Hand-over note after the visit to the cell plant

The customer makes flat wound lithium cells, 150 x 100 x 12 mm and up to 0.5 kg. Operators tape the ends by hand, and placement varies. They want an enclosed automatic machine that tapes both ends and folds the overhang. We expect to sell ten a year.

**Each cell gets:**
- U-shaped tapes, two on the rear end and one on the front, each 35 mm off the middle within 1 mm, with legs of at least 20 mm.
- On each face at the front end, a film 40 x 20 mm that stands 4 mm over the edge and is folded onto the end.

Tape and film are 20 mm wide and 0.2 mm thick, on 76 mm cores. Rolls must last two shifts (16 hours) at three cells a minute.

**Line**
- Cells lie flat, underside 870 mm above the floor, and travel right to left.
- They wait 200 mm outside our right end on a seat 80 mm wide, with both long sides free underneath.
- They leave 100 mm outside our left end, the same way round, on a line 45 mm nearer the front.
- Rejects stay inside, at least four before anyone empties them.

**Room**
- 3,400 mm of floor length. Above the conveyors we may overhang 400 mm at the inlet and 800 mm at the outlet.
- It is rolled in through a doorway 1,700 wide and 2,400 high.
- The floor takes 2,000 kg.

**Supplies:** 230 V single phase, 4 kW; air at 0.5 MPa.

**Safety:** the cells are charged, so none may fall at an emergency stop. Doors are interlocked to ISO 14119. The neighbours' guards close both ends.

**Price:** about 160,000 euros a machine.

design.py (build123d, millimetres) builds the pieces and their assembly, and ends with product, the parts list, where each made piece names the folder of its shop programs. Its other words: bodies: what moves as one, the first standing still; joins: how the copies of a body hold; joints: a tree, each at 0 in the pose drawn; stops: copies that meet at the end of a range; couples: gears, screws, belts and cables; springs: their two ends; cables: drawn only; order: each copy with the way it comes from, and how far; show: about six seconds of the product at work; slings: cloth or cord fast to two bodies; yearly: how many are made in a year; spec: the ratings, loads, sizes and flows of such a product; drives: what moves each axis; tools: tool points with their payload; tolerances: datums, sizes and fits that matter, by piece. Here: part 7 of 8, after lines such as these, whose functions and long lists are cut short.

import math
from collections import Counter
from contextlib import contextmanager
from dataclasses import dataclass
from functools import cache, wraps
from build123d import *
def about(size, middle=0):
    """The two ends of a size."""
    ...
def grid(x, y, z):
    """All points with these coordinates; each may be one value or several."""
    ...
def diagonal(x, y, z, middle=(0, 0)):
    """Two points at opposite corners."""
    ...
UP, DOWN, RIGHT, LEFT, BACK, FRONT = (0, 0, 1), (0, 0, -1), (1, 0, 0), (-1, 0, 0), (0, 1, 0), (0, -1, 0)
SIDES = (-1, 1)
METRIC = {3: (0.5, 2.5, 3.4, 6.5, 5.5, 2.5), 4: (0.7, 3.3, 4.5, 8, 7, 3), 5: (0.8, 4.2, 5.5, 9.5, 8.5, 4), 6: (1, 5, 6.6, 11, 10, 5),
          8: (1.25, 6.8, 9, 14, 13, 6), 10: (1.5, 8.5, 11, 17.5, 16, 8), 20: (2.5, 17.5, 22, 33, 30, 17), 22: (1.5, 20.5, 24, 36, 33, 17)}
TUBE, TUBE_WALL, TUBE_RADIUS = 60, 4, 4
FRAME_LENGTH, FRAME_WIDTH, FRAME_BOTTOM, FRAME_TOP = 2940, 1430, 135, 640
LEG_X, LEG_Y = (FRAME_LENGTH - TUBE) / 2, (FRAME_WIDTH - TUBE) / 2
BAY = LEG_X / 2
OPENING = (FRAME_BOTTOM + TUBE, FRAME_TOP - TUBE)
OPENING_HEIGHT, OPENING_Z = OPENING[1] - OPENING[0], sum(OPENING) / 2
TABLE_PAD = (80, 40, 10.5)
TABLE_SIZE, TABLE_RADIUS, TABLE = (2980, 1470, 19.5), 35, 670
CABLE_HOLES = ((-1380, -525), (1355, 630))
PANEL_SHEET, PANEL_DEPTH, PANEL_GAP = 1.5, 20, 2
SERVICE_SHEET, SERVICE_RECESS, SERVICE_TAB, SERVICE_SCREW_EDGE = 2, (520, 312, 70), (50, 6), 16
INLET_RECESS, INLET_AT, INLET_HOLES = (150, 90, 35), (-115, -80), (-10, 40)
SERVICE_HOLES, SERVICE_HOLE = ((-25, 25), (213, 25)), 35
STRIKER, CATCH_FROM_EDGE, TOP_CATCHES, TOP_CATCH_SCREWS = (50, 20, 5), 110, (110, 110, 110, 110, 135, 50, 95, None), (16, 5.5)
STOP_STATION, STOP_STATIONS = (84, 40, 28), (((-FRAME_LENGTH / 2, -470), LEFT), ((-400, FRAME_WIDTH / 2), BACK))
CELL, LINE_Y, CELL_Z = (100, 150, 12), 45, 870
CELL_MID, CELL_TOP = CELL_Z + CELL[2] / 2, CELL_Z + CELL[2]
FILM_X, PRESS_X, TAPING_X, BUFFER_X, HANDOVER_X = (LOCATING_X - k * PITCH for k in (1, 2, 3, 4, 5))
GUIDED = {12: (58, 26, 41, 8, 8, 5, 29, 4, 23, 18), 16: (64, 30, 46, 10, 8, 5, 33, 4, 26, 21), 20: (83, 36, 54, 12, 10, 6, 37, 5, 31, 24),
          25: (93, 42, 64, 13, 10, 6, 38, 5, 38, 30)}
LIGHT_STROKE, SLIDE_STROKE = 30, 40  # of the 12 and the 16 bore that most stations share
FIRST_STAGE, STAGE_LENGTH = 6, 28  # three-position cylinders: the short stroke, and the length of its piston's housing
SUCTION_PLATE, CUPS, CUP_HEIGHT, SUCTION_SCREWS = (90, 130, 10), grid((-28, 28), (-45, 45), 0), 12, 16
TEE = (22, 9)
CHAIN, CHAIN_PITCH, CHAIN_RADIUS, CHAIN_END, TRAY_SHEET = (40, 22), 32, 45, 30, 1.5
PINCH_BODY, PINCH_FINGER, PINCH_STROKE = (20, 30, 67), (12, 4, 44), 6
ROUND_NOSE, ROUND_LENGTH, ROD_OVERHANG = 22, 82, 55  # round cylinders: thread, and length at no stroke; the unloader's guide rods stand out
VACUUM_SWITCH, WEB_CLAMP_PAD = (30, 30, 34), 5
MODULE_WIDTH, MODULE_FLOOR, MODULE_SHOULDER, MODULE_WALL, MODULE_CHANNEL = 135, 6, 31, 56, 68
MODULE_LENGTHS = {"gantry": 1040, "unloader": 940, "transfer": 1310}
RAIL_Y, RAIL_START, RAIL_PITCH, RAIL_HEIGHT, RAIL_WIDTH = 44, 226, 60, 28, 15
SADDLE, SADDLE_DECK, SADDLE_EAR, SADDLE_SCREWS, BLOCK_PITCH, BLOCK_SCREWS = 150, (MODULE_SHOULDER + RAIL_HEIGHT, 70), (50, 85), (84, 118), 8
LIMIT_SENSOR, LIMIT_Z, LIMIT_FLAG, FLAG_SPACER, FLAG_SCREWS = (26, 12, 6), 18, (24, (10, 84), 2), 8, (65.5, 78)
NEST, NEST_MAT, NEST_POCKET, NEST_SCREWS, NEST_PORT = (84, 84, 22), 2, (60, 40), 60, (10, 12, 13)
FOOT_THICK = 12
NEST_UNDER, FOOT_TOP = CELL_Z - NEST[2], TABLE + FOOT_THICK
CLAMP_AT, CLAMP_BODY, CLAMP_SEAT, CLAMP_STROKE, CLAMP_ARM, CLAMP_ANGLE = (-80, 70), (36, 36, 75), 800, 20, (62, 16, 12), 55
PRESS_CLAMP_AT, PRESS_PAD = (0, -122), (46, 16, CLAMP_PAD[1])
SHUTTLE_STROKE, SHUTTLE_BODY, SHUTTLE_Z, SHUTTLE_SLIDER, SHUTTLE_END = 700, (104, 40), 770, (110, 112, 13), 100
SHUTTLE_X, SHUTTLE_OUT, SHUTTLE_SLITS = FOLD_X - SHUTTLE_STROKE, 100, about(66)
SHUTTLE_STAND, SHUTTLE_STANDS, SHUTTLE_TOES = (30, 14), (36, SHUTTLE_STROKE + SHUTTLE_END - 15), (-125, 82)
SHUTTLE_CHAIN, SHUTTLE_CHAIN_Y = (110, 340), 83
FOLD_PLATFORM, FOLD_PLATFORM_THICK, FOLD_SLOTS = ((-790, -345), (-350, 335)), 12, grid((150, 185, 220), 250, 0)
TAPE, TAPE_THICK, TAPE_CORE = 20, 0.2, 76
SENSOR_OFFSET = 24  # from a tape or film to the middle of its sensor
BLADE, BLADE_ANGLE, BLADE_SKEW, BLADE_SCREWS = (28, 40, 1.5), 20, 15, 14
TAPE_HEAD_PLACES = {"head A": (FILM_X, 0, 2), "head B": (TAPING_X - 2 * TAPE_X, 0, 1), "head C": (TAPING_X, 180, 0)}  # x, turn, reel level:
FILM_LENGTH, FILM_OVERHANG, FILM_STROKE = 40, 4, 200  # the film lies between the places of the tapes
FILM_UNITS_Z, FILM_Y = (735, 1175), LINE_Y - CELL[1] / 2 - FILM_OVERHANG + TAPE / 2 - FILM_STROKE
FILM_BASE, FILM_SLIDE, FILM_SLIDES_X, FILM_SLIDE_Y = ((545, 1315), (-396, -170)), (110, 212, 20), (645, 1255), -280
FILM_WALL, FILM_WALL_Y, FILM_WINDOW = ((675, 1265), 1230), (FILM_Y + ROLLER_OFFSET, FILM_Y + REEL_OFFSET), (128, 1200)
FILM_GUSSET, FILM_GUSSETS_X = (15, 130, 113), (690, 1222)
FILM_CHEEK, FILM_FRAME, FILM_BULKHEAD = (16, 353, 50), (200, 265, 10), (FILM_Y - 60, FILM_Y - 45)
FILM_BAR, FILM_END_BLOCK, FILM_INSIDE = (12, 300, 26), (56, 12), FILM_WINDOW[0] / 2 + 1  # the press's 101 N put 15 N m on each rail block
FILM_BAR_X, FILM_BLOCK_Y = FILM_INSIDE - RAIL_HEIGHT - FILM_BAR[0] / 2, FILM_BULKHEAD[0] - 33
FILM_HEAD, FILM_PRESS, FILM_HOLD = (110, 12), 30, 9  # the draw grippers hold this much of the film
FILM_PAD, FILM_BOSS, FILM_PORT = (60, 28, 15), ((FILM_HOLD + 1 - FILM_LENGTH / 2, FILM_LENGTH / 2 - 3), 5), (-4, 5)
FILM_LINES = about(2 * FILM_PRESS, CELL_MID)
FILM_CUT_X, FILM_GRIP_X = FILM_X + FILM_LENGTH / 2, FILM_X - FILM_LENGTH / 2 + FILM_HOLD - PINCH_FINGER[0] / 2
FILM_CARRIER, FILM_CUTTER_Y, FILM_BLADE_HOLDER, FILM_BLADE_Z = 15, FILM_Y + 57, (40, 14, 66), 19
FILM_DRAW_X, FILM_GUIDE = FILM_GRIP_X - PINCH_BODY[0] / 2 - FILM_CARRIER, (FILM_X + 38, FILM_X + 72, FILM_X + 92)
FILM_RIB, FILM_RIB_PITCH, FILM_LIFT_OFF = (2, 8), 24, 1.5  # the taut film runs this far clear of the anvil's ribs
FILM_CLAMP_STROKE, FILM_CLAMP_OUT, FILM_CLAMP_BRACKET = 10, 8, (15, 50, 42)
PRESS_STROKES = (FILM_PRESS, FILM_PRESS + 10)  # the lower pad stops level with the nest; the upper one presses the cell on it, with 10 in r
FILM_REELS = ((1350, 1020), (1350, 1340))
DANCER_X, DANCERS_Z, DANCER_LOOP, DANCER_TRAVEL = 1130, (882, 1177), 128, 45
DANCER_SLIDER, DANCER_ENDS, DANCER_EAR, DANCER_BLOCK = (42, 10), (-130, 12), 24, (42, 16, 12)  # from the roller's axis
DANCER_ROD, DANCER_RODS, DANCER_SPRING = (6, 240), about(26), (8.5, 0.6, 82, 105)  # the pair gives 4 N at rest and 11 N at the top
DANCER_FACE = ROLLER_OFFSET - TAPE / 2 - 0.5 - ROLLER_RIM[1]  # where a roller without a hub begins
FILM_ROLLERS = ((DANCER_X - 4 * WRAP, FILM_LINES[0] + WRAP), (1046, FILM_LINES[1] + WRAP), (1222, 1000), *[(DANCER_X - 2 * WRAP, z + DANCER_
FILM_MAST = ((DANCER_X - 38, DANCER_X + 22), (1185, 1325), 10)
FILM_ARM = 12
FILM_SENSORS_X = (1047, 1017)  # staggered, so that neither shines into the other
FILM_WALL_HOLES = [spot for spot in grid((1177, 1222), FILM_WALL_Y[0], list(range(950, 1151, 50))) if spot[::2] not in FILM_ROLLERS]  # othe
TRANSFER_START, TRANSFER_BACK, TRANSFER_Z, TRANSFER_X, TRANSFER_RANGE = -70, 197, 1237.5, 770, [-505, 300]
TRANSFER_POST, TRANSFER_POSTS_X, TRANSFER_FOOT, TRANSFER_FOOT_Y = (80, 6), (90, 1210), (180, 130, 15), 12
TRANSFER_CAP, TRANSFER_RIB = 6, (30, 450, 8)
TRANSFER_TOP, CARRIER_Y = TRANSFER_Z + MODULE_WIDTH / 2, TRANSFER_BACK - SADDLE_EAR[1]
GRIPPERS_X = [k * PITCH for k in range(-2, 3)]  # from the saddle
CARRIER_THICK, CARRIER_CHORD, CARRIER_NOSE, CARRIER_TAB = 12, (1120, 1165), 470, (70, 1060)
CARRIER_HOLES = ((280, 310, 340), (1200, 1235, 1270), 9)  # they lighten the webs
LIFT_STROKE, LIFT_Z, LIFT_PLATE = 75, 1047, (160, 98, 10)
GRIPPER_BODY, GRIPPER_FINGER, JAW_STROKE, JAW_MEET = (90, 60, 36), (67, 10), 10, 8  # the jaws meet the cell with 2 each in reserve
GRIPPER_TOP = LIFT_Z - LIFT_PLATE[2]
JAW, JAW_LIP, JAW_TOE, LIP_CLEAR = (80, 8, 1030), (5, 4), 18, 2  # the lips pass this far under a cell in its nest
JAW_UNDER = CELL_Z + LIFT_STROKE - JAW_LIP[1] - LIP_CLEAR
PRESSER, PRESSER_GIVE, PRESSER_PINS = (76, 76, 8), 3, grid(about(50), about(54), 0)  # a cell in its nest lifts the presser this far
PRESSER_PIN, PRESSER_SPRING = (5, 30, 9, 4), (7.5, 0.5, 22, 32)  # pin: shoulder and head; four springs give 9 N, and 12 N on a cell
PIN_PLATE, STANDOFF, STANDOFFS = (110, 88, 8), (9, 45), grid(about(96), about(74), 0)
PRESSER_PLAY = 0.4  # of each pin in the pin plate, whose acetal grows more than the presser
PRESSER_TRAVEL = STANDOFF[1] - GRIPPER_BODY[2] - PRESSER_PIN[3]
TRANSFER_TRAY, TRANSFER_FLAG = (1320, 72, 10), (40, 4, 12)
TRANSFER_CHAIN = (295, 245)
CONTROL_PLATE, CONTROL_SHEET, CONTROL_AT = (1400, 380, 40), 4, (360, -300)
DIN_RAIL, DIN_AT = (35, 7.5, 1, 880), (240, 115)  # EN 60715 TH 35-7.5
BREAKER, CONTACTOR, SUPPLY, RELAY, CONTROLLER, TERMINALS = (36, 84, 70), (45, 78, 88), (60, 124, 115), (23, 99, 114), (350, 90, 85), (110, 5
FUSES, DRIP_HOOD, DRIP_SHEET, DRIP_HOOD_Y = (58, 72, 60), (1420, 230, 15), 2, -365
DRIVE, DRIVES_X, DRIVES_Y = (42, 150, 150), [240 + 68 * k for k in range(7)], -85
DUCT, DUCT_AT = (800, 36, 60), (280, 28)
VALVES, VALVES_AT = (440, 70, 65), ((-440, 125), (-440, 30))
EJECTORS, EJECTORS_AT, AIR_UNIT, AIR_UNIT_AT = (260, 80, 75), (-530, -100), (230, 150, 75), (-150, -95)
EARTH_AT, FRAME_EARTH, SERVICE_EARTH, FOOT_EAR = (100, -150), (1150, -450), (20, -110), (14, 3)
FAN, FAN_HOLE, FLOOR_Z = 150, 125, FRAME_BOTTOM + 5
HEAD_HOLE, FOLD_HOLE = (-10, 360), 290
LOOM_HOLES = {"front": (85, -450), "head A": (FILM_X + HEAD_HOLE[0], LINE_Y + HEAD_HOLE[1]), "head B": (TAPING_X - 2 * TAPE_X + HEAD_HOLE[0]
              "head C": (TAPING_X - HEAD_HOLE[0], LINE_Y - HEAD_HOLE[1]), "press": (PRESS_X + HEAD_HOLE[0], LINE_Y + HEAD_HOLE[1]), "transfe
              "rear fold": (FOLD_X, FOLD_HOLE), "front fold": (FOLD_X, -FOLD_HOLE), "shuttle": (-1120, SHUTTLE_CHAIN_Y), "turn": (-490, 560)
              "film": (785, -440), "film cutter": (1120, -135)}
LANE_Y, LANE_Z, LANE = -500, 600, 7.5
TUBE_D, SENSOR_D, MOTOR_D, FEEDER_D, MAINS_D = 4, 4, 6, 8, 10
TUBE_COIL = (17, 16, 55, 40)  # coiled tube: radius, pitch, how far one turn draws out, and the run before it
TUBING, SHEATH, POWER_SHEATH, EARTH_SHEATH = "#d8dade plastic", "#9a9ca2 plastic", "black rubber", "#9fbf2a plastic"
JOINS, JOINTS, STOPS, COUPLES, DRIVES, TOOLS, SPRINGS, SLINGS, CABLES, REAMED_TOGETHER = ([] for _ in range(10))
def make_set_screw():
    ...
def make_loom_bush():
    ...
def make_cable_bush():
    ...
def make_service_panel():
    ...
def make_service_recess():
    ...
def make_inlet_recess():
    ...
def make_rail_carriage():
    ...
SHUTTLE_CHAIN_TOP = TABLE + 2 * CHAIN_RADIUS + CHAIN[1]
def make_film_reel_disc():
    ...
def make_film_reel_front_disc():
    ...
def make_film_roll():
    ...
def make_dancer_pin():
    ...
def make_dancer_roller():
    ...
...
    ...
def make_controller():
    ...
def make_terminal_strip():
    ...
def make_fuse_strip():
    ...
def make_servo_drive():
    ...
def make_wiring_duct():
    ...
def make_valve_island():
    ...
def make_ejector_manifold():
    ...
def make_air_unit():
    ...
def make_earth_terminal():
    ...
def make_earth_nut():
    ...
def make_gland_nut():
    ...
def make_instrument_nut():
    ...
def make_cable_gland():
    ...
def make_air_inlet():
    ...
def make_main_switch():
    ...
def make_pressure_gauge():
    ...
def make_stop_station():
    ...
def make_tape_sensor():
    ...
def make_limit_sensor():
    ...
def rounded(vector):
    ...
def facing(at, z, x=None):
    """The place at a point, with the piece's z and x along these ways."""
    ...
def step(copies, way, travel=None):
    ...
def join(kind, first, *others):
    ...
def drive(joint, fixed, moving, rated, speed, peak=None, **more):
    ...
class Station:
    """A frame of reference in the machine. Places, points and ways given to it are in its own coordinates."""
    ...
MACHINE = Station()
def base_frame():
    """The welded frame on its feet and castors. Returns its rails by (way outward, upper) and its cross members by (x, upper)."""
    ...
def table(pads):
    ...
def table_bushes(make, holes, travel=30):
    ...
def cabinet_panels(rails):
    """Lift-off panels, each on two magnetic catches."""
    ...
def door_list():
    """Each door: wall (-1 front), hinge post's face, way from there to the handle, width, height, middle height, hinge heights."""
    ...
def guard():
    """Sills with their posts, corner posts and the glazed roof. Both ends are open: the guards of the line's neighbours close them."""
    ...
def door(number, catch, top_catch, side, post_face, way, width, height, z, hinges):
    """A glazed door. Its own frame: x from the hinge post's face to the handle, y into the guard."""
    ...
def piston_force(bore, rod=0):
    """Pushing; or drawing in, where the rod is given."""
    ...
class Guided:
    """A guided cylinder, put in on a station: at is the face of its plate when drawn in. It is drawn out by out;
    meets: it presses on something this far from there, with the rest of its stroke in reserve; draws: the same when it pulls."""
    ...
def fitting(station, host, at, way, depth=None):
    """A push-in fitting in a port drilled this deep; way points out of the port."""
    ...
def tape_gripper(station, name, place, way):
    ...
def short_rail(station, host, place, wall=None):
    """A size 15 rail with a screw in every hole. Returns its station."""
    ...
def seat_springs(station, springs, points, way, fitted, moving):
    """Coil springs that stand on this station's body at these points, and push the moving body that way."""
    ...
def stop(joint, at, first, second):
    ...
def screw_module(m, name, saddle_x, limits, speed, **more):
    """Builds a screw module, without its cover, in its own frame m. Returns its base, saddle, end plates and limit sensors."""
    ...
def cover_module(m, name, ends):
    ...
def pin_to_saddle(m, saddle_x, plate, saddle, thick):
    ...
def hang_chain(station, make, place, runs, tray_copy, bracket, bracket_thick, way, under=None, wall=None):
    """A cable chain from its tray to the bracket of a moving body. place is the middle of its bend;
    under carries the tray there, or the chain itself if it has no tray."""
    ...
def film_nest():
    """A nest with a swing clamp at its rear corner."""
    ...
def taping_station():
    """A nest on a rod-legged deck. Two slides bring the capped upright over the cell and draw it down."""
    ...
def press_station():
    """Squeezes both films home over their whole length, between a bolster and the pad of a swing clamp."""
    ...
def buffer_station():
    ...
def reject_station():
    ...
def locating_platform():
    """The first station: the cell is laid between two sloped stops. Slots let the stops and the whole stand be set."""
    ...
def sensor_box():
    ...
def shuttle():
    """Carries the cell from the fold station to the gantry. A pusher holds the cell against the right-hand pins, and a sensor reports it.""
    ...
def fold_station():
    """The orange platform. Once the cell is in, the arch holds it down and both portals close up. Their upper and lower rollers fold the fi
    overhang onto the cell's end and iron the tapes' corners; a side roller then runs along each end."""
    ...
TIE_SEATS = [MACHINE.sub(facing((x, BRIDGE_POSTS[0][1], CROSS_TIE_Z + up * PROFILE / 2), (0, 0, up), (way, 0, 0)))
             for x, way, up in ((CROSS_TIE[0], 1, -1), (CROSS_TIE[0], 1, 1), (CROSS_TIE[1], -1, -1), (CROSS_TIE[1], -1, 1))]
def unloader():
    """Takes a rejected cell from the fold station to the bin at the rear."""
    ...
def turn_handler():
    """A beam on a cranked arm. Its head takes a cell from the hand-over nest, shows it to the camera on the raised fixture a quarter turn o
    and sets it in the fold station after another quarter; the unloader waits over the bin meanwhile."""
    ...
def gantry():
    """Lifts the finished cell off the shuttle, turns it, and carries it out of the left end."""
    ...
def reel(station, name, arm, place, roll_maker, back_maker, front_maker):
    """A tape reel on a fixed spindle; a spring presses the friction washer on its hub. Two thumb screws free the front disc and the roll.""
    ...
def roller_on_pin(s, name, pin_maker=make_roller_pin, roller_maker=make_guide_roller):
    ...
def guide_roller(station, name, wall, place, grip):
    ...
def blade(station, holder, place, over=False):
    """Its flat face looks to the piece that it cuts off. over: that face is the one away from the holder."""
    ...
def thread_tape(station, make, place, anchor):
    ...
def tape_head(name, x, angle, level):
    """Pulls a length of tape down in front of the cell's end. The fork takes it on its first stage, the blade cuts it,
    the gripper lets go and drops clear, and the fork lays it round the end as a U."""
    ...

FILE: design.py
def film_slide(name, wall, side, head_maker):
    """Its pad takes the film on the press cylinder's first stage, carries it through the wall and presses it on the cell. Its own z points to the cell."""
    z = FILM_UNITS_Z[side > 0]
    s, (near, far), thick = MACHINE.sub(facing((FILM_X, 0, z), (0, 0, -side), (-side, 0, 0))), FILM_BULKHEAD, FILM_BULKHEAD[1] - FILM_BULKHEAD[0]
    cheeks_x, front, low = about(FILM_WINDOW[0] + 2 + FILM_CHEEK[0]), FILM_WALL_Y[0], -FILM_CHEEK[2] / 2
    with s.bench(name, FRONT, 150):
        bulkhead, frame_y, tail = s.put(make_film_bulkhead, facing((0, far, 0), BACK, RIGHT)), near - FILM_FRAME[1] / 2, front - FILM_CHEEK[1]
        cheeks = s.put_all(make_film_cheek, grid(cheeks_x, front - FILM_CHEEK[1] / 2, low))
        frame = s.put(make_film_frame, (0, frame_y, low - FILM_FRAME[2]), DOWN)
        moving, bars = s.joint(name, "slide", (0, far, 0), BACK, [0, FILM_STROKE]), []
        for number, (cheek, x, out) in enumerate(zip(cheeks, cheeks_x, SIDES), 1):
            s.screw(5, cheek, bulkhead, grid(out * FILM_INSIDE, far - thick / 2, about(40)), (out, 0, 0), FILM_CHEEK[0], bite=10, drill=out > 0)
            s.screw(5, frame, cheek, grid(x, about(140, frame_y), low), DOWN, FILM_FRAME[2], sink=5.5, bite=12)
            seat, middle = out * (FILM_INSIDE - RAIL_HEIGHT), FILM_HEAD_Y - FILM_BAR[1] / 2
            runner = s.put(make_rail_carriage, facing((seat, FILM_BLOCK_Y, 0), (out, 0, 0), BACK), UP, 50)
            s.screw(4, cheek, runner, grid(out * FILM_INSIDE, about(BLOCK_SCREWS, FILM_BLOCK_Y), about(BLOCK_SCREWS)), (out, 0, 0), FILM_CHEEK[0], bite=4, drill=out > 0)
            with s.bench(f"{name} guide {number}", BACK, FILM_BAR[1]):
                bars.append(moving.put(make_film_guide_bar, facing((out * FILM_BAR_X, middle, -out * FILM_BAR[2] / 2), (0, 0, out), (out, 0, 0))))
                short_rail(moving, bars[-1], facing((seat, middle - 8, 0), (out, 0, 0), BACK), FILM_BAR[0])
            end = s.put(make_film_end_block, facing((x + out * (FILM_CHEEK[0] - FILM_END_BLOCK[0]) / 2, tail - FILM_END_BLOCK[1] / 2, out * low), (0, 0, out), (out, 0, 0)), FRONT, 30)
            s.screw(5, end, cheek, grid(x, tail, about(28)), FRONT, FILM_END_BLOCK[1], sink=6)
        s.tap(bulkhead, (0, far, 0), FRONT, ROUND_NOSE, 0, wall=thick)
        case, piston = s.put_unit(((make_film_cylinder_body, "frame"), (make_film_cylinder_rod, name)), facing((0, near, 0), BACK), FRONT, 100)
        drive(name, case, piston, piston_force(20, 8), 300, piston_force(20))
        head = moving.put(head_maker, (0, FILM_HEAD_Y, 0), BACK)
        for guide_bar, x in zip(bars, about(2 * FILM_BAR_X)):
            moving.screw(5, head, guide_bar, grid(x, FILM_HEAD_Y, about(14)), BACK, FILM_HEAD[1], sink=6)
        moving.screw(4, head, piston, [(0, FILM_HEAD_Y, 0)], BACK, FILM_HEAD[1], sink=7, bite=11)
        face = abs(z - CELL_MID) - PRESS_REACH
        press = Guided(moving, f"{name} press", (16, PRESS_STROKES[side > 0], FIRST_STAGE), (0, FILM_Y, face), UP, RIGHT, 100, BACK,
                       meets=FILM_PRESS, after={name: FILM_STROKE})  # its second stage waits for the slide's switch
        press.flat_on(head, FRONT, wall=FILM_HEAD[1])
        p, (y, level) = press.moving.sub(facing((0, FILM_Y, face), UP, (-side, 0, 0))), FILM_PORT
        pad = p.put(make_film_suction_pad)
        p.screw(4, pad, press.plate, diagonal(24, -8, 0), UP, FILM_PAD[2] - FILM_BOSS[1], sink=5, bite=7)
        p.drill(pad, (0, y, FILM_PAD[2]), DOWN, 3, FILM_PAD[2] - level)
        fitting(p, pad, (-FILM_PAD[0] / 2, y, level), LEFT, FILM_PAD[0] / 2 + 2)
    for cheek, x in zip(cheeks, cheeks_x):
        s.screw(5, wall, cheek, grid(x, front, about(26)), BACK, FILM_WALL_Y[1] - front, sink=6)
    return press, p


def film_clamp(name, wall, side):
    """Holds a film on the anvil, except while it is drawn; so the blade cuts between two grips, and the cut end stays in reach."""
    m, (thick, deep, high), edge = MACHINE, FILM_CLAMP_BRACKET, FILM_X + FILM_WINDOW[0] / 2
    face, x = CELL_MID + side * (FILM_PRESS - FILM_LIFT_OFF + TAPE_THICK / 2 + WEB_CLAMP_PAD), edge - GUIDED[12][1] / 2
    middle = CELL_MID + side * 75
    with m.bench(name, FRONT, 60):
        bracket = m.put(make_film_clamp_bracket, facing((edge + thick / 2, FILM_WALL_Y[0] - deep / 2, middle - high / 2), UP, RIGHT))
        clamp = Guided(m, name, (12, FILM_CLAMP_STROKE), (x, FILM_Y, face + side * FILM_CLAMP_OUT), (0, 0, -side), BACK, 100, LEFT, out=FILM_CLAMP_OUT, meets=0)
        clamp.flat_on(bracket, RIGHT, wall=thick)
        join("glue", clamp.moving.put(make_web_clamp_pad, facing((x, FILM_Y, face), (0, 0, -side), RIGHT), (0, 0, -side)), clamp.plate)
    m.screw(4, wall, bracket, grid(edge + thick / 2, FILM_WALL_Y[0], about(26, middle)), BACK, FILM_WALL_Y[1] - FILM_WALL_Y[0], sink=5, bite=6)
    return clamp


def tensioner(name, z, hosts):
    """A sprung slide whose roller hangs in a loop of the film: it keeps the film taut, and gives at each draw until the reel follows.
    hosts: what carries its lower and its upper block, each with its thickness."""
    s, (low, top), (_, high, deep) = MACHINE.sub(facing((DANCER_X, FILM_WALL_Y[0], z), FRONT, RIGHT)), DANCER_ENDS, DANCER_BLOCK
    (d, length), fitted, level, blocks = DANCER_ROD, DANCER_SPRING[2], DANCER_FACE - DANCER_SLIDER[1] / 2, []
    ends = (low, top + fitted)
    seat, moving = (length - ends[1] + ends[0]) / 2, s.joint(name, "slide", (0, 0, level), BACK, [0, DANCER_TRAVEL])

    def end_block(side):
        y = ends[side > 0]
        blocks.append(s.put(make_dancer_block, facing((0, y + side * high / 2, 0), UP, (side, 0, 0)), BACK, 20))
        for x in DANCER_RODS:
            s.drill(blocks[-1], (x, y, level), (0, side, 0), d, seat, reamed=True)
    with s.bench(name, travel=50):
        end_block(-1)
        s.put_all(make_dancer_rod, [facing((x, low - seat, level), BACK) for x in DANCER_RODS], BACK, 20)
        with s.bench(f"{name} slider", BACK, length):
            slider, face = moving.put(make_dancer_slider, (0, 0, DANCER_FACE)), moving.sub((0, 0, DANCER_FACE))
            for x in DANCER_RODS:
                s.drill(slider, (x, low, level), BACK, d + 0.15, DANCER_EAR + 4, through=True)
                s.drill(slider, (x, top, level), FRONT, d + 0.15, DANCER_EAR + 4, through=True)
            face.screw(5, slider, roller_on_pin(face, f"{name} roller", make_dancer_pin, make_dancer_roller), [(0, 0, 0)], DOWN, DANCER_SLIDER[1], sink=5)
        springs = s.put_all(make_dancer_spring, [facing((x, top, level), BACK) for x in DANCER_RODS], BACK)
        end_block(1)
        for end, y, side in zip(blocks, ends, SIDES):
            for x, out in zip(DANCER_RODS, SIDES):
                s.tap(end, (out * DANCER_BLOCK[0] / 2, y + side * seat / 2, level), (-out, 0, 0), 3, 0, wall=DANCER_BLOCK[0] / 2 - abs(x))
                s.put(make_set_screw, facing((x + out * (d / 2 + 3), y + side * seat / 2, level), (out, 0, 0)), (out, 0, 0), 8)
    for end, (host, thick), y, side in zip(blocks, hosts, ends, SIDES):
        s.screw(3, host, end, grid(about(10), y + side * high / 2, 0), DOWN, thick, sink=thick - 9, wall=deep, bite=8)
    seat_springs(s, springs, grid(DANCER_RODS, ends[1], level), FRONT, fitted, moving)
    for end, at in zip(blocks, (0, DANCER_TRAVEL)):
        stop(moving, at, slider, end)


def film_station():
    """Draws and cuts two films, and sticks them on both faces of the cell's front end, with an overhang for the folders."""
    m, (front, back) = MACHINE, FILM_WALL_Y
    thick, edge = back - front, FILM_X + FILM_WINDOW[0] / 2
    (x0, x1), (y0, y1) = FILM_BASE
    base = m.put(make_film_base, ((x0 + x1) / 2, (y0 + y1) / 2, TABLE))
    m.screw(8, base, TABLE_TOP, grid((x0 + 215, x1 - 215), (y0 + 20, y1 - 60), TABLE), UP, FOOT_THICK, sink=8.5, wall=TABLE_SIZE[2], bite=17)
    with m.bench("film station", FRONT, 150):
        wall = m.put(make_film_wall, (FILM_X, back, FILM_SEAT))
        for spot in FILM_WALL_HOLES:
            m.drill(wall, spot, BACK, METRIC[6][2], thick, through=True)
        slides = []
        for side, slide_x, x in zip(SIDES, FILM_SLIDES_X, FILM_GUSSETS_X):
            gusset = m.put(make_film_gusset, (x, front - FILM_GUSSET[1] / 2, FILM_SEAT), FRONT)
            m.screw(6, wall, gusset, grid(x, front, (FILM_SEAT + 35, FILM_SEAT + FILM_GUSSET[2] - 18)), BACK, thick, sink=7)
            slides.append(m.put(make_film_slide, facing((slide_x, FILM_SLIDE_Y, FILM_SEAT if side < 0 else FOOT_TOP), (0, 0, side), (side, 0, 0)), DOWN))
            m.screw(6, slides[-1], gusset, grid(x, (front - 35, front - FILM_GUSSET[1] + 15), FILM_SEAT), DOWN, FILM_SLIDE[2], sink=7)
            strip = m.put(make_slide_scale, facing((slide_x + side * FILM_SLIDE[0] / 2, FILM_SLIDE_Y, FOOT_TOP + FILM_SLIDE[2] / 2), (side, 0, 0), (0, side, 0)), (side, 0, 0))
            join("glue", strip, slides[-1])
        units = [film_slide("lower film", wall, -1, make_lower_cross_head), film_slide("upper film", wall, 1, make_upper_cross_head)]

        draw_y = front - GUIDED[16][0] / 2
        with m.bench("film draw", FRONT):
            draw = Guided(m, "film draw", (16, FILM_LENGTH), (FILM_DRAW_X, draw_y, CELL_MID), RIGHT, BACK, 250,
                          after={f"{level} film grip": PINCH_STROKE for level in ("lower", "upper")})
            carrier = draw.moving.put(make_film_draw_carrier, (FILM_DRAW_X, draw_y, CELL_MID), RIGHT)
            draw.moving.screw(4, carrier, draw.plate, grid(FILM_DRAW_X, (draw_y - 13, draw_y + 8), CELL_MID), RIGHT, FILM_CARRIER, sink=6, bite=7)
            for level, side, z in zip(("lower", "upper"), SIDES, FILM_LINES):
                x, y = FILM_DRAW_X + FILM_CARRIER, FILM_Y + TAPE / 2 - PINCH_FINGER[2]
                _, gripper = tape_gripper(draw.moving, f"{level} film grip", facing((x + PINCH_BODY[0] / 2, y, z), BACK, (-side, 0, 0)), RIGHT)
                for depth in (22, 48):
                    m.drill(gripper, (x + (PINCH_BODY[0] if side < 0 else 0), y - depth, z), (side, 0, 0), 4.5, PINCH_BODY[0], through=True)
                draw.moving.screw(4, gripper, carrier, grid(x, (y - 22, y - 48), z), RIGHT, PINCH_BODY[0], wall=FILM_CARRIER, bite=10, drill=False)
        draw.side_on(wall, BACK, thick)

        with m.bench("film cutter", BACK):
            bracket = m.put(make_film_cutter_bracket, (edge + 7.5, back + 42.5, CELL_MID - 30))
            cutter = Guided(m, "film cutter", (12, LIGHT_STROKE), (edge - GUIDED[12][1] / 2, FILM_CUTTER_Y, CELL_MID), FRONT, UP, 300, LEFT)
            cutter.flat_on(bracket, RIGHT, wall=15)
            (wide, deep, high), seat = FILM_BLADE_HOLDER, FILM_CUT_X + BLADE[2]  # the cut films are carried away along the blades' flat faces
            holder = cutter.moving.put(make_film_blade_holder, (seat + wide / 2, FILM_CUTTER_Y - deep / 2, CELL_MID - high / 2), FRONT)
            cutter.moving.screw(4, holder, cutter.plate, grid(edge - GUIDED[12][1] / 2, FILM_CUTTER_Y, about(23, CELL_MID)), FRONT, deep, sink=5, bite=7)
            for z in about(2 * FILM_BLADE_Z, CELL_MID):
                blade(cutter.moving, holder, facing((seat, FILM_CUTTER_Y - BLADE[1] - 1, z), LEFT, UP), over=True)
        m.screw(4, wall, bracket, grid(edge + 7.5, back, about(40, CELL_MID)), FRONT, thick, sink=5, bite=10)
        guide = m.put(make_film_anvil, (FILM_X, FILM_Y, CELL_MID), FRONT)
        m.screw(5, wall, guide, grid(FILM_GUIDE[2] - 7, front, about(20, CELL_MID)), BACK, thick, sink=6)
        clamps = [film_clamp(f"{level} film clamp", wall, side) for level, side in zip(("lower", "upper"), SIDES)]
        across, (low, _), lap = FILM_MAST
        mast = m.put(make_film_mast, (DANCER_X, back, FILM_WALL[1]), BACK)
        m.screw(5, mast, wall, grid(about(36, sum(across) / 2), back, low + 15), BACK, lap, wall=thick, bite=10)
        hosts = ((wall, thick), (mast, thick + lap))
        for level, z, upper in zip(("lower", "upper"), DANCERS_Z, hosts):
            tensioner(f"{level} tensioner", z, (hosts[0], upper))
        for number, (x, z) in enumerate(FILM_ROLLERS, 1):
            host, grip = hosts[z > FILM_WALL[1]]
            guide_roller(m, f"film roller {number}", host, facing((x, front, z), FRONT), grip)
        sensors = [tape_sensor(m, wall, facing((x, front, z + side * SENSOR_OFFSET), FRONT, (side, 0, 0)), thick) for side, x, z in zip(SIDES, FILM_SENSORS_X, FILM_LINES)]
        for level, (x, z), arm_maker, spots, web in zip(("lower", "upper"), FILM_REELS, (make_film_reel_arm, make_film_reel_bracket),
                                                        (((-145, 0), (-100, 0)), ((-150, -160), (-115, -125))), (make_lower_film_web, make_upper_film_web)):
            arm = m.put(arm_maker, (x, back, z), BACK)
            m.screw(6, arm, wall, [(x + u, back, z + v) for u, v in spots], BACK, FILM_ARM, wall=thick, bite=13)
            reel(m, f"{level} film reel", arm, facing((x, back, z), FRONT), make_film_roll, make_film_reel_disc, make_film_reel_front_disc)
            thread_tape(m, web, facing((0, FILM_Y, 0), FRONT, RIGHT), guide)
    for side, slide, x in zip(SIDES, slides, FILM_SLIDES_X):
        m.screw(8, slide, base, grid(x + side * 15, about(84, FILM_SLIDE_Y + 12), FOOT_TOP), UP, FILM_SLIDE[2], wall=FOOT_THICK, bite=10, drill=False)
    return units, draw, cutter, clamps, sensors


def sprung_presser(g, name, plate):
    """Hangs on four standoffs under a gripper's plate; its four pins slide in the pin plate."""
    top, (d, length, *_), fitted = -STANDOFF[1], PRESSER_PIN, PRESSER_SPRING[2]
    under, face = top - PIN_PLATE[2], top - length
    moving = g.joint(name, "slide", (0, 0, top), UP, [0, PRESSER_TRAVEL])
    posts = g.put_all(make_standoff, [(x, y, top) for x, y, _ in STANDOFFS], DOWN, 50)
    for post, spot in zip(posts, STANDOFFS):
        g.screw(4, plate, post, [spot], UP, LIFT_PLATE[2], sink=5, bite=7)
    with g.bench(name, DOWN, 30):
        presser = moving.put(make_cell_presser, (0, 0, face - PRESSER[2]))
        springs = g.put_all(make_presser_spring, [(x, y, face) for x, y, _ in PRESSER_PINS])
        guide = g.put(make_pin_plate, (0, 0, under))
        for x, y, _ in PRESSER_PINS:
            g.drill(guide, (x, y, top), DOWN, d + PRESSER_PLAY, PIN_PLATE[2], through=True)
            g.tap(presser, (x, y, face), DOWN, 4, 0, wall=PRESSER[2])
        pins = moving.put_all(make_presser_pin, [(x, y, face) for x, y, _ in PRESSER_PINS], travel=45)
    for post, (x, y, _) in zip(posts, STANDOFFS):
        g.screw(4, guide, post, [(x, y, top)], DOWN, PIN_PLATE[2], bite=8)
    seat_springs(g, springs, [(x, y, under) for x, y, _ in PRESSER_PINS], DOWN, fitted, moving)
    stop(moving, 0, pins[0], guide)
    return moving, pins[0]


def cell_gripper(carriage, number, x, carrier):
    """A lift with a pair of jaws, on the transfer's carrier."""
    name, y = f"gripper {number}", CARRIER_Y - CARRIER_THICK - GUIDED[20][1] / 2
    with carriage.bench(name, FRONT, 60):
        lift = Guided(carriage, f"{name} lift", (20, LIFT_STROKE), (x, y, LIFT_Z), DOWN, RIGHT, 150)
        g = lift.moving.sub((x, LINE_Y, GRIPPER_TOP))
        plate = g.put(make_gripper_plate, (0, 4, 0), DOWN)
        g.screw(5, plate, lift.plate, grid(about(31), y - LINE_Y, LIFT_PLATE[2]), DOWN, LIFT_PLATE[2], sink=5.5, bite=8)
        case = g.copy(make_cell_gripper_body)
        fingers = [g.copy(make_cell_gripper_finger, Rot(0, 0, angle), f"{name} {side} jaw") for side, angle in (("right", 0), ("left", 180))]
        step([case, *fingers], DOWN)
        g.screw(5, plate, case, grid(about(60), -15, 0), UP, LIFT_PLATE[2], sink=5.5, bite=8)
        presser, pin = sprung_presser(g, f"{name} presser", plate)
        stop(presser, PRESSER_TRAVEL, pin, case)
        for finger, angle in zip(fingers, (0, 180)):
            side = g.sub(Rot(0, 0, angle)).joint(finger.body, "slide", (0, 0, -GRIPPER_BODY[2] / 2), LEFT, [0, JAW_STROKE])
            jaw = side.put(make_gripper_jaw, (sum(GRIPPER_FINGER), 0, JAW_UNDER - GRIPPER_TOP), RIGHT)
            side.screw(5, jaw, finger, grid(sum(GRIPPER_FINGER), about(40), JAW[2] - 22 - GRIPPER_TOP), RIGHT, JAW[1], bite=8, drill=False)
    lift.flat_on(carrier, BACK, wall=CARRIER_THICK)
    lift.hold()
    drive(fingers[0].body, case, fingers[0], 45, 50)
    COUPLES.append({"follows": fingers[1].body, "drive": fingers[0].body, "ratio": 1, "between": [fingers[1].name, fingers[0].name], "unit": True})
    TOOLS.append({"on": case.name, "at": g.point((0, 0, -GRIPPER_BODY[2])), "payload_kg": 0.5})
    return lift, g


def transfer():
    """Five grippers on one carrier step all cells on by one station."""
    m, posts, foot_top = MACHINE, [], TABLE + TRANSFER_FOOT[2]
    y = TRANSFER_BACK + TRANSFER_POST[0] / 2
    for number, x in enumerate(TRANSFER_POSTS_X, 1):
        with m.bench(f"transfer post {number}"):
            foot = m.put(make_transfer_foot, (x, y + TRANSFER_FOOT_Y, TABLE))
            posts.append(m.put(make_transfer_post, (x, y, (foot_top + TRANSFER_TOP - TRANSFER_CAP) / 2)))
            rib = m.put(make_transfer_rib, facing((x + (TRANSFER_POST[0] - TRANSFER_RIB[2]) / 2 - TUBE_RADIUS, y + TRANSFER_POST[0] / 2, foot_top), RIGHT, BACK), BACK)
            join("weld", foot, posts[-1], rib)
            join("weld", posts[-1], rib, m.put(make_transfer_cap, (x, y, TRANSFER_TOP - TRANSFER_CAP)))
        m.screw(10, foot, TABLE_TOP, grid(about(TRANSFER_FOOT[0] - 40, x), about(70, y + TRANSFER_FOOT_Y), TABLE), UP, TRANSFER_FOOT[2], wall=TABLE_SIZE[2], bite=15, drill=False)
    module = m.sub(facing((TRANSFER_START, TRANSFER_BACK, TRANSFER_Z), FRONT, RIGHT))
    with m.bench("transfer module"):
        base, saddle, ends, sensors = screw_module(module, "transfer", TRANSFER_X - TRANSFER_START, TRANSFER_RANGE, 800)
    for post, x in zip(posts, TRANSFER_POSTS_X):
        m.screw(6, base, post, grid((x - 5, x + 18), TRANSFER_BACK, about(48, TRANSFER_Z)), FRONT, MODULE_FLOOR, wall=TRANSFER_POST[1], bite=6, travel=130)
    cover_module(module, "transfer", ends)
    carriage = m.on("transfer").sub((TRANSFER_X, 0, 0))
    carrier = carriage.put(make_transfer_carrier, (0, CARRIER_Y, TRANSFER_Z), FRONT, 60)
    carriage.screw(6, carrier, saddle, grid(about(SADDLE_SCREWS[0]), CARRIER_Y, about(SADDLE_SCREWS[1], TRANSFER_Z)), FRONT, CARRIER_THICK, sink=7)
    pin_to_saddle(module, TRANSFER_X - TRANSFER_START, carrier, saddle, CARRIER_THICK)
    for side in SIDES:
        for u, _, z in grid(CARRIER_HOLES[0], 0, CARRIER_HOLES[1]):
            carriage.drill(carrier, (side * u, CARRIER_Y - CARRIER_THICK, z), BACK, CARRIER_HOLES[2], CARRIER_THICK, through=True)
    grippers = [cell_gripper(carriage, number, x, carrier) for number, x in enumerate(GRIPPERS_X, 1)]
    tray_x, tray_y = TRANSFER_START + MODULE_LENGTHS["transfer"] / 2, TRANSFER_BACK - TRANSFER_TRAY[1] / 2 + 4
    trough = m.put(make_transfer_chain_tray, (tray_x, tray_y, TRANSFER_TOP))
    m.screw(4, trough, base, grid(about(TRANSFER_TRAY[0] - 110, tray_x), TRANSFER_BACK - 18, TRANSFER_TOP), UP, TRAY_SHEET, bite=7)
    moving, x, front = m.on("transfer"), TRANSFER_X - CARRIER_NOSE + TRANSFER_FLAG[0] / 2, CARRIER_Y - CARRIER_THICK
    post = moving.put(make_transfer_chain_post, (x, front - TRANSFER_FLAG[2] / 2, TRANSFER_TOP - 30))
    moving.screw(5, post, carrier, grid(about(22, x), front, TRANSFER_TOP - 15), FRONT, TRANSFER_FLAG[2], wall=CARRIER_THICK, bite=8)
    bracket = moving.put(make_transfer_chain_bracket, (x, front - TRANSFER_FLAG[2] + 55, CHAIN_TOP))
    moving.screw(4, bracket, post, grid(about(22, x), front - TRANSFER_FLAG[2] / 2, CHAIN_TOP), UP, TRANSFER_FLAG[1], bite=8)
    bend = (x + TRANSFER_CHAIN[1] - CHAIN_END / 2, TRANSFER_BACK - CHAIN[0] / 2, CHAIN_TOP - CHAIN_RADIUS - CHAIN[1] / 2)
    chain = hang_chain(m, make_transfer_cable_chain, facing(bend, UP, LEFT), TRANSFER_CHAIN, trough, bracket, TRANSFER_FLAG[1], RIGHT, base)
    return module, sensors, chain, grippers


def panel_mount(station, make, nut, points, sheet, out):
    """Parts that go through a sheet, with their nuts. The points lie on its outer face, which looks toward out."""
    inward = -Vector(out)
    parts = station.put_all(make, [facing(point, inward) for point in points], out, 70)
    station.put_all(nut, [facing(Vector(point) + inward * sheet, inward) for point in points], inward, 70)
    return parts


def earth_stud(s, sheet, thick):
    """A ring terminal on a masked spot of a sheet, with a screw and nut of its own. The station's z stands out from that spot."""
    s.screw(6, s.put(make_earth_terminal, travel=15), None, [(0, 0, -thick)], UP, 1 + thick, bite=9, via=((sheet, thick),))
    s.put(make_earth_nut, facing((0, 0, -thick), DOWN), DOWN, 15)

def control_plate():
    """Wired on the bench and slid in from the right end. Its own frame: y up, z toward the front panels.
    Returns the terminal face of each piece of apparatus: a station at its middle, and its size."""
    c, faces = MACHINE.sub(facing((*CONTROL_AT, OPENING[0] + CONTROL_PLATE[1] / 2), FRONT, RIGHT)), {}

    def mount(name, make, size, at, ears):
        unit, ends = c.put(make, (*at, 0)), about(size[ears] + FOOT_EAR[0], at[ears])
        c.screw(4, unit, plate, grid(at[0], ends, 0) if ears else grid(ends, at[1], 0), UP, FOOT_EAR[1], wall=CONTROL_SHEET, bite=5, drill=make is not make_wiring_duct)
        faces[name] = c.sub((*at, size[2])), size
    hood = MACHINE.put(make_drip_hood, facing((CONTROL_AT[0], DRIP_HOOD_Y, OPENING[1]), DOWN, RIGHT), RIGHT, 1900)
    for x in (0, BAY):
        MACHINE.screw(4, hood, CROSS_MEMBERS[x, True], [(x, DRIP_HOOD_Y - 75, OPENING[1])], DOWN, DRIP_SHEET, wall=TUBE_WALL, bite=6)
    with MACHINE.bench("control plate", RIGHT, 1900):
        plate = c.put(make_control_plate, Rot(180, 0, 0))
        rail = c.put(make_mounting_rail, (*DIN_AT, 0))
        c.screw(4, rail, plate, grid([DIN_AT[0] + k * (DIN_RAIL[3] / 2 - 15) for k in (-1, 0, 1)], DIN_AT[1], 0), UP, DIN_RAIL[2], wall=CONTROL_SHEET, bite=5)
        mount("duct", make_wiring_duct, DUCT, DUCT_AT, 0)
        for name, x in zip(("gantry", "unloader", "turn", "transfer", "head C", "head B", "head A"), DRIVES_X):
            mount(f"{name} drive", make_servo_drive, DRIVE, (x, DRIVES_Y), 1)
        for number, at in enumerate(VALVES_AT, 1):
            mount(f"valves {number}", make_valve_island, VALVES, at, 0)
        mount("ejectors", make_ejector_manifold, EJECTORS, EJECTORS_AT, 0)
        mount("air unit", make_air_unit, AIR_UNIT, AIR_UNIT_AT, 0)
        earth_stud(c.sub((*EARTH_AT, 0)), plate, CONTROL_SHEET)
    for x in (0, BAY):
        y, gap = CONTROL_AT[1] + 24, OPENING_HEIGHT - CONTROL_PLATE[1]
        MACHINE.screw(4, plate, CROSS_MEMBERS[x, False], grid(about(30, x), y, OPENING[0]), UP, CONTROL_SHEET, wall=TUBE_WALL, bite=6)
        packer = MACHINE.put(make_plate_packer, (x, y, OPENING[1] - gap), BACK, 60)
        MACHINE.screw(4, plate, CROSS_MEMBERS[x, True], grid(about(30, x), y, OPENING[1]), DOWN, CONTROL_SHEET + gap, wall=TUBE_WALL, bite=7, via=((packer, gap - DRIP_SHEET), (hood, DRIP_SHEET)))
    x = DIN_AT[0] + DIN_RAIL[3] / 2 - 15
    for name, make, size in (("main breaker", make_main_breaker, BREAKER), ("control breaker", make_control_breaker, BREAKER), ("contactor 1", make_contactor, CONTACTOR),
                             ("contactor 2", make_contactor, CONTACTOR), ("terminals", make_terminal_strip, TERMINALS), ("fuses", make_fuse_strip, FUSES),
                             ("supply", make_power_supply, SUPPLY), ("safety relay", make_safety_relay, RELAY), ("controller", make_controller, CONTROLLER)):
        join("snap", c.put(make, (x - size[0] / 2, DIN_AT[1], 0)), rail)
        faces[name] = c.sub((x - size[0] / 2, DIN_AT[1], size[2])), size
        x -= size[0] + 10
    faces["earth"] = c.sub((EARTH_AT[0] + 17, EARTH_AT[1], 6)), (10, 6, 6)
    return faces


def service_panel():
    """Mains and air come in here. Its own frame: y up, z outward."""
    s = MACHINE.sub(facing((FRAME_LENGTH / 2, LEG_Y / 2, OPENING_Z), RIGHT, BACK))
    floor = -SERVICE_SHEET - SERVICE_RECESS[2]
    inlet = s.sub((*INLET_AT, floor - INLET_RECESS[2]))
    with s.bench("service panel", UP, 200):
        recess = s.put(make_service_recess, (0, 0, floor))
        panel = s.put(make_service_panel)
        join("weld", recess, panel, inlet.put(make_inlet_recess, way=DOWN))
        for make, x in zip((make_cable_gland, make_air_inlet), INLET_HOLES):
            panel_mount(inlet, make, make_gland_nut, [(x, 0, SERVICE_SHEET)], SERVICE_SHEET, UP)
        for make, at in zip((make_main_switch, make_pressure_gauge), SERVICE_HOLES):
            panel_mount(s, make, make_instrument_nut, [(*at, floor + SERVICE_SHEET)], SERVICE_SHEET, UP)
        earth_stud(s.sub(facing((*SERVICE_EARTH, floor), DOWN, RIGHT)), recess, SERVICE_SHEET)
    for tab, at in SERVICE_TABS:
        MACHINE.screw(6, panel, tab, [at], RIGHT, SERVICE_SHEET, wall=SERVICE_TAB[1], bite=8)
    return s.sub((0, 0, floor + SERVICE_SHEET)), inlet.sub((0, 0, SERVICE_SHEET))


def stop_station(at, out):
    """A stop button on a top rail of the frame, for the sides that the operator's box is far from. Its own frame: y up, z outward."""
    s, high = MACHINE.sub(facing((*at, FRAME_TOP - TUBE / 2), out, Vector(UP).cross(Vector(out)))), STOP_STATION[2]
    s.screw(4, s.put(make_stop_station), RAILS[out, True], grid(about(STOP_STATION[0] - 20), 0, 0), UP, high, sink=high - 10, wall=TUBE_WALL, bite=6)
    return s


def tape_sensor(station, wall, place, thick):
    """Looks at the tape between reel and clamp, or at a cell. Its own z stands out from the wall; it looks along -y, and its lead leaves at the back."""
    s = station.sub(place)
    sensor = s.put(make_tape_sensor, travel=30)
    s.screw(3, wall, sensor, grid(0, about(11), 0), DOWN, thick, sink=thick - 9, bite=7)
    return s


def limit_sensors(module, base, places):
    """On a module's side -y; the saddle's flag reaches them 1 past each end of its range."""
    sensors = [module.sub(facing((x, -MODULE_WIDTH / 2, LIMIT_Z), FRONT, RIGHT)) for x in places]
    for s in sensors:
        s.screw(3, s.put(make_limit_sensor, travel=20), base, grid(about(16), 0, 0), UP, LIMIT_SENSOR[2], sink=3.2, bite=6)
    return sensors


RAILS, CROSS_MEMBERS, TABLE_PADS, SERVICE_TABS = base_frame()
APPARATUS = control_plate()
TABLE_TOP = table(TABLE_PADS)
FRONT_HOLE, *STATION_HOLES = LOOM_HOLES.values()
table_bushes(make_cable_bush, CABLE_HOLES)
table_bushes(make_loom_bush, STATION_HOLES)
locating_platform()
FILM_NEST, PRESS_NEST, (TAPING_NEST, *TAPING_CLAMP), BUFFER_NEST = film_nest(), press_station(), taping_station(), buffer_station()
reject_station()
sensor_box()
SHUTTLE = shuttle()
FOLDERS = fold_station()
UNLOADER = unloader()
TURN_HANDLER = turn_handler()
GANTRY = gantry()
TAPE_HEADS = {name: tape_head(name, *TAPE_HEAD_PLACES[name]) for name in ("head A", "head B")}
FILM_STATION = film_station()
TRANSFER = transfer()
TAPE_HEADS["head C"] = tape_head("head C", *TAPE_HEAD_PLACES["head C"])  # it stands where the grippers come in
DOOR_SWITCHES, OPERATOR_BOX = guard()
for door_number, ((_, door_catch), top_edge, door_sizes) in enumerate(zip(DOOR_SWITCHES, TOP_CATCHES, door_list()), 1):
    door(door_number, door_catch, top_edge, *door_sizes)
table_bushes(make_loom_bush, [FRONT_HOLE], 120)  # the front tape head has slid in over this hole
SERVICE_FLOOR, INLET_FLOOR = service_panel()
FAN_BAY = cabinet_panels(RAILS)
STOP_BUTTONS = [stop_station(*place) for place in STOP_STATIONS]

# ---------------------------------------------------------------- cables and tubes
LANES, OUTLETS = Counter(), Counter()
HOLES = {**LOOM_HOLES, "gantry": CABLE_HOLES[0], "box": CABLE_HOLES[1]}
corners = MACHINE.corners


def furthest(point, body, base):
    """Where a point of the body comes at the ends of the joints between it and the base."""
    if body == base:
        return [point]
    joint = next(joint for joint in JOINTS if joint["moves"] == body)
    at, axis = Vector(joint["at"]), Vector(joint["axis"])
    ends = [point + axis * end if joint["type"] == "slide" else at + (point - at).rotate(Axis((0, 0, 0), axis), end) for end in joint["range"]]
    return [place for end in ends for place in furthest(end, joint["on"], base)]


def slack(before, tie, next_tie):
    """A tube that passes a joint without a cable chain is coiled there, with turns enough for the whole travel. Returns the coil's corners."""
    (base, start), (body, end), (radius, pitch, give, run) = tie, next_tie, TUBE_COIL
    if base == body or [base, body] in [sling[1:] for sling in SLINGS]:
        return []
    turns = math.ceil(round(max((place - start).length for place in furthest(end, body, base)) - (end - start).length) / give)
    axis = Station(facing(start, end - start), base)
    windings = [[axis.sub(Rot(0, 0, first + 90 * k)).corners((radius, radius, run + k * pitch / 4))[0] for k in range(4 * turns + 1)] for first in range(0, 360, 90)]
    return max(windings, key=lambda winding: round((winding[0][1] - before[1]).length)) if turns > 0 else []  # the one that it enters most gently


def lead(d, finish, way):
    """A cable along corners (body, point), bent round each of them."""
    way = [corner for corner, last in zip(way, [None, *way]) if not last or (corner[1] - last[1]).length > 1]
    way = way[:2] + [corner for ties in zip(way, way[1:], way[2:]) for corner in (*slack(*ties), ties[-1])]
    legs = [b - a for (_, a), (_, b) in zip(way, way[1:])]
    room = [leg.length / (1.05 if k in (0, len(legs) - 1) else 2.1) for k, leg in enumerate(legs)]
    through = [(*way[0], legs[0])]
    for k, (body, at) in enumerate(way[1:-1]):
        bend = min(4 * d, *room[k:k + 2])
        through += [(body, at - legs[k].normalized() * bend, legs[k]), (body, at + legs[k + 1].normalized() * bend, legs[k + 1])]
    through.append((*way[-1], legs[-1]))
    CABLES.append({"d": d, "finish": finish, "through": [[body, [round(v, 1) for v in at], rounded(heading.normalized())] for body, at, heading in through]})


def outlet(name):
    """The next free terminal or port on the face of a piece of apparatus."""
    face, (wide, high, _) = APPARATUS[name]
    across, count = max(1, int((wide - 10) // 12)), OUTLETS[name]
    OUTLETS[name] += 1
    rows = max(1, int((high - 36) // 12))
    return Vector(face.point((12 * (count % across - (across - 1) / 2), 12 * ((rows - 1) / 2 - count // across % rows), 0)))


def in_lane(name):
    """From an outlet forward into the next lane."""
    at = outlet(name)
    LANES["cabinet"] += 1
    return corners(at, (at.X, LANE_Y - LANE * (LANES["cabinet"] % 16), at.Z))


def jumper(d, start, end):
    """A lead between two pieces of apparatus."""
    way, at = in_lane(start), outlet(end)
    lead(d, POWER_SHEATH if d > SENSOR_D else SHEATH, way + corners((at.X, way[-1][1].Y, at.Z), at))


def feed(source, hole, way, d=TUBE_D, finish=TUBING):
    """From the cabinet under the table to a hole, straight up to the height of the way's first corner, and on along the way."""
    start, count = in_lane(source), LANES[hole]
    LANES[hole] += 1
    x, y = HOLES[hole][0] + LANE * (count % 4 - 1.5), HOLES[hole][1] + LANE * (count // 4 % 4 - 1.5)
    _, lane, z = start[-1][1]
    if abs(y - lane) < 60 and y < LANE_Y:
        start, under = start[:1] + corners((start[0][1].X, y, z)), [(x, y, z)]
    else:
        under = [(x, lane, z), (x, lane, LANE_Z + LANE * (count // 4)), (x, y, LANE_Z + LANE * (count // 4))]
    if abs(x - start[0][1].X) < 8 * d:
        start = start[:1] + corners(start[0][1] + Vector(FRONT) * 20)
    lead(d, finish, start + corners(*under, (x, y, way[0][1].Z)) + way)


def air(hole, way):
    feed("valves 1" if OUTLETS["valves 1"] < 24 else "valves 2", hole, way)


def vacuum(hole, way):
    feed("ejectors", hole, way)


def signal(hole, way, source="controller"):
    feed(source, hole, way, SENSOR_D, SHEATH)


def motor_leads(name, hole, way):
    """Power and encoder side by side; way gives the corners for an offset to either side."""
    for offset in about(MOTOR_D + 1):
        feed(f"{name} drive", hole, way(offset), MOTOR_D, SHEATH)


def through_chain(chain, runs, body, number):
    """The way of one tube of a bundle through a cable chain, from 30 before its fixed end to 30 beyond its moving end."""
    y, r = 5 * (number % 6 - 2.5), CHAIN_RADIUS - 5 * (number // 6)
    cut = r * math.tan(math.radians(22.5))
    return (chain.corners((runs[0] + 30, y, -r), (-cut, y, -r), (-r, y, -cut))
            + chain.on(body).corners((-r, y, cut), (-cut, y, r), (runs[1] + 30, y, r)))


def nest_port(s, low=TABLE + 40):
    x, z = NEST_PORT[0], NEST_UNDER + NEST_PORT[2]
    return s.corners((x, 69, low), (x, 69, z), (x, NEST[1] / 2 + 4, z))


def cup_ring(head, run=45):
    """The tubes from tee to tee of a suction plate, drawn as one; a plug shuts the last tee."""
    (x, y, _), z = CUPS[-1], TEE[1]
    return head.corners((-x - run, -y, z), (x - 3, -y, z), (x + 23, -y, z), (x + 23, y, z), (x - 3, y, z), (2 - x, y, z))


def wire_cabinet():
    drives = [name for name in APPARATUS if name.endswith("drive")]
    for start, end in (("main breaker", "contactor 1"), ("contactor 1", "contactor 2"), ("contactor 2", "terminals"), ("terminals", "fuses"), ("main breaker", "control breaker")):
        jumper(FEEDER_D, start, end)
    for start, end in (("control breaker", "supply"), ("earth", "terminals"), *[("fuses", name) for name in drives]):
        jumper(MOTOR_D, start, end)
    for name in drives:
        jumper(SENSOR_D, "safety relay", name)
    for start, end in (("supply", "controller"), ("supply", "safety relay"), ("safety relay", "contactor 1"), ("safety relay", "contactor 2"), ("safety relay", "air unit"),
                       ("safety relay", "controller"), *zip(["controller", *drives], drives), *[("controller", name) for name in ("valves 1", "valves 2", "ejectors")]):
        jumper(SENSOR_D, start, end)
    for end in ("valves 1", "valves 2", "ejectors"):
        way, at = in_lane("air unit"), outlet(end)
        lead(8, TUBING, way + corners((at.X, way[-1][1].Y, at.Z), at))

    def to_right_end(name, ending):
        start, (x, _, z) = in_lane(name), ending[0][1]
        return start + corners((CONTROL_AT[0] + CONTROL_PLATE[0] / 2 + 20, *tuple(start[-1][1])[1:]), (x, start[-1][1].Y, z)) + ending
    (switch_x, switch_y), (gauge_x, gauge_y) = SERVICE_HOLES
    lead(MAINS_D, POWER_SHEATH, INLET_FLOOR.corners((INLET_HOLES[0], 0, 18), (INLET_HOLES[0], 0, -110))
         + SERVICE_FLOOR.corners((switch_x, switch_y - 8, -145), (switch_x, switch_y - 8, -60)))
    lead(MAINS_D, POWER_SHEATH, to_right_end("main breaker", SERVICE_FLOOR.corners((switch_x, switch_y + 8, -200), (switch_x, switch_y + 8, -60))))
    lead(12, TUBING, to_right_end("air unit", INLET_FLOOR.corners((INLET_HOLES[1], 0, -200), (INLET_HOLES[1], 0, -10))))
    lead(TUBE_D, TUBING, to_right_end("air unit", SERVICE_FLOOR.corners((gauge_x, gauge_y, -260), (gauge_x, gauge_y, -30))))
    x, y = SERVICE_EARTH[0] + 17, SERVICE_EARTH[1]
    gland = (INLET_AT[0] + INLET_HOLES[0], INLET_AT[1])
    lead(SENSOR_D, EARTH_SHEATH, SERVICE_FLOOR.corners((*gland, -80), (gland[0], y, -80), (x, y, -80), (x, y, -8)))
    lead(SENSOR_D, EARTH_SHEATH, to_right_end("terminals", SERVICE_FLOOR.corners((x + 4, y, -230), (x + 4, y, -8))))
    x, y = FRAME_EARTH
    for z in (FLOOR_Z + PANEL_SHEET + 3, TABLE - TABLE_SIZE[2] - 3):
        way = in_lane("terminals")
        _, lane, level = way[-1][1]
        lead(SENSOR_D, EARTH_SHEATH, way + corners((x - 70, lane, level), (x - 70, lane, z), (x - 70, y, z), (x - 22, y, z)))
    lead(SENSOR_D, SHEATH, to_right_end("supply", FAN_BAY.corners((58, -56, 155), (58, -56, 65))))
    for s in STOP_BUTTONS:  # over the top rail, under the table
        way, over = in_lane("safety relay"), (TUBE + TABLE_PAD[2]) / 2
        ending = s.corners((0, over, -120), (0, over, 14), (0, STOP_STATION[1] / 2, 14))
        (x, y, z), (_, lane, level) = ending[0][1], way[-1][1]
        y = y if y < 0 else lane
        lead(SENSOR_D, SHEATH, way[:1] + corners((way[0][1].X, y, level), (x, y, level), (x, y, z)) + ending)


def wire_nests(slide, clamp, switch):
    for s, hole in ((FILM_NEST, "head A"), (PRESS_NEST, "press"), (TAPING_NEST, "head B"), (BUFFER_NEST, "transfer")):
        vacuum(hole, s.corners((NEST_PORT[0], 150, TABLE + 40)) * (s is TAPING_NEST) + nest_port(s))
    low, port, (x, y) = TABLE + 30, CLAMP_SEAT + 15, (CLAMP_AT[0], CLAMP_AT[1] + CLAMP_BODY[1] / 2)
    air("head A", FILM_NEST.corners((HEAD_HOLE[0], y + 40, low), (x, y + 40, low), (x, y + 40, port), (x, y, port)))
    x, y = PRESS_CLAMP_AT[0] - CLAMP_BODY[0] / 2, PRESS_CLAMP_AT[1]
    air("press", PRESS_NEST.corners((x - 40, 0, low), (x - 40, y, low), (x - 40, y, port), (x, y, port)))
    air("head C", slide.port())
    air("head B", clamp.side_port(BACK))
    half, level = VACUUM_SWITCH[0] / 2, VACUUM_SWITCH[2] / 2
    lead(TUBE_D, TUBING, nest_port(TAPING_NEST)[:1] + switch.corners((0, -half - 26, level), (0, -half, level)))
    signal("head C", switch.corners((half + 45, 0, level), (half, 0, level)))
    edge, z = FOLD_PLATFORM[0][1] + 45, NEST_UNDER + NEST_PORT[2]
    vacuum("transfer", corners((edge, LINE_Y + 105, TABLE + 40), (edge, LINE_Y + 105, z), (HANDOVER_X + NEST_PORT[0], LINE_Y + 105, z), (HANDOVER_X + NEST_PORT[0], LINE_Y + NEST[1] / 2 + 4, z)))


def wire_shuttle(chain, moving, pusher, sensor):
    low, y, (x, _, z) = SHUTTLE_CHAIN_TOP + 28, 69, sensor.corners((0, 45, 15))[0][1] - Vector(moving.point((0, 0, 0)))
    endings = (nest_port(moving, low), moving.corners((x + 5, y, low), (x + 5, y, CELL_MID)) + pusher.port(),
               moving.corners((x, y, low), (x, y, z)) + sensor.corners((0, 45, 15), (0, 10, 15)))
    for number, (run, ending) in enumerate(zip((vacuum, air, signal), endings), 2):
        run("shuttle", through_chain(chain, SHUTTLE_CHAIN, "shuttle", number) + moving.corners((-CHAIN_END / 2 - 30, y, low)) + ending)
    x, side, z = SHUTTLE_X + SHUTTLE_STANDS[1], SHUTTLE_BODY[0] / 2, SHUTTLE_Z + 20
    air("rear fold", corners((x, FOLD_HOLE, TABLE + 50), (x, side + 90, TABLE + 50), (x, side + 60, z), (x, side, z)))
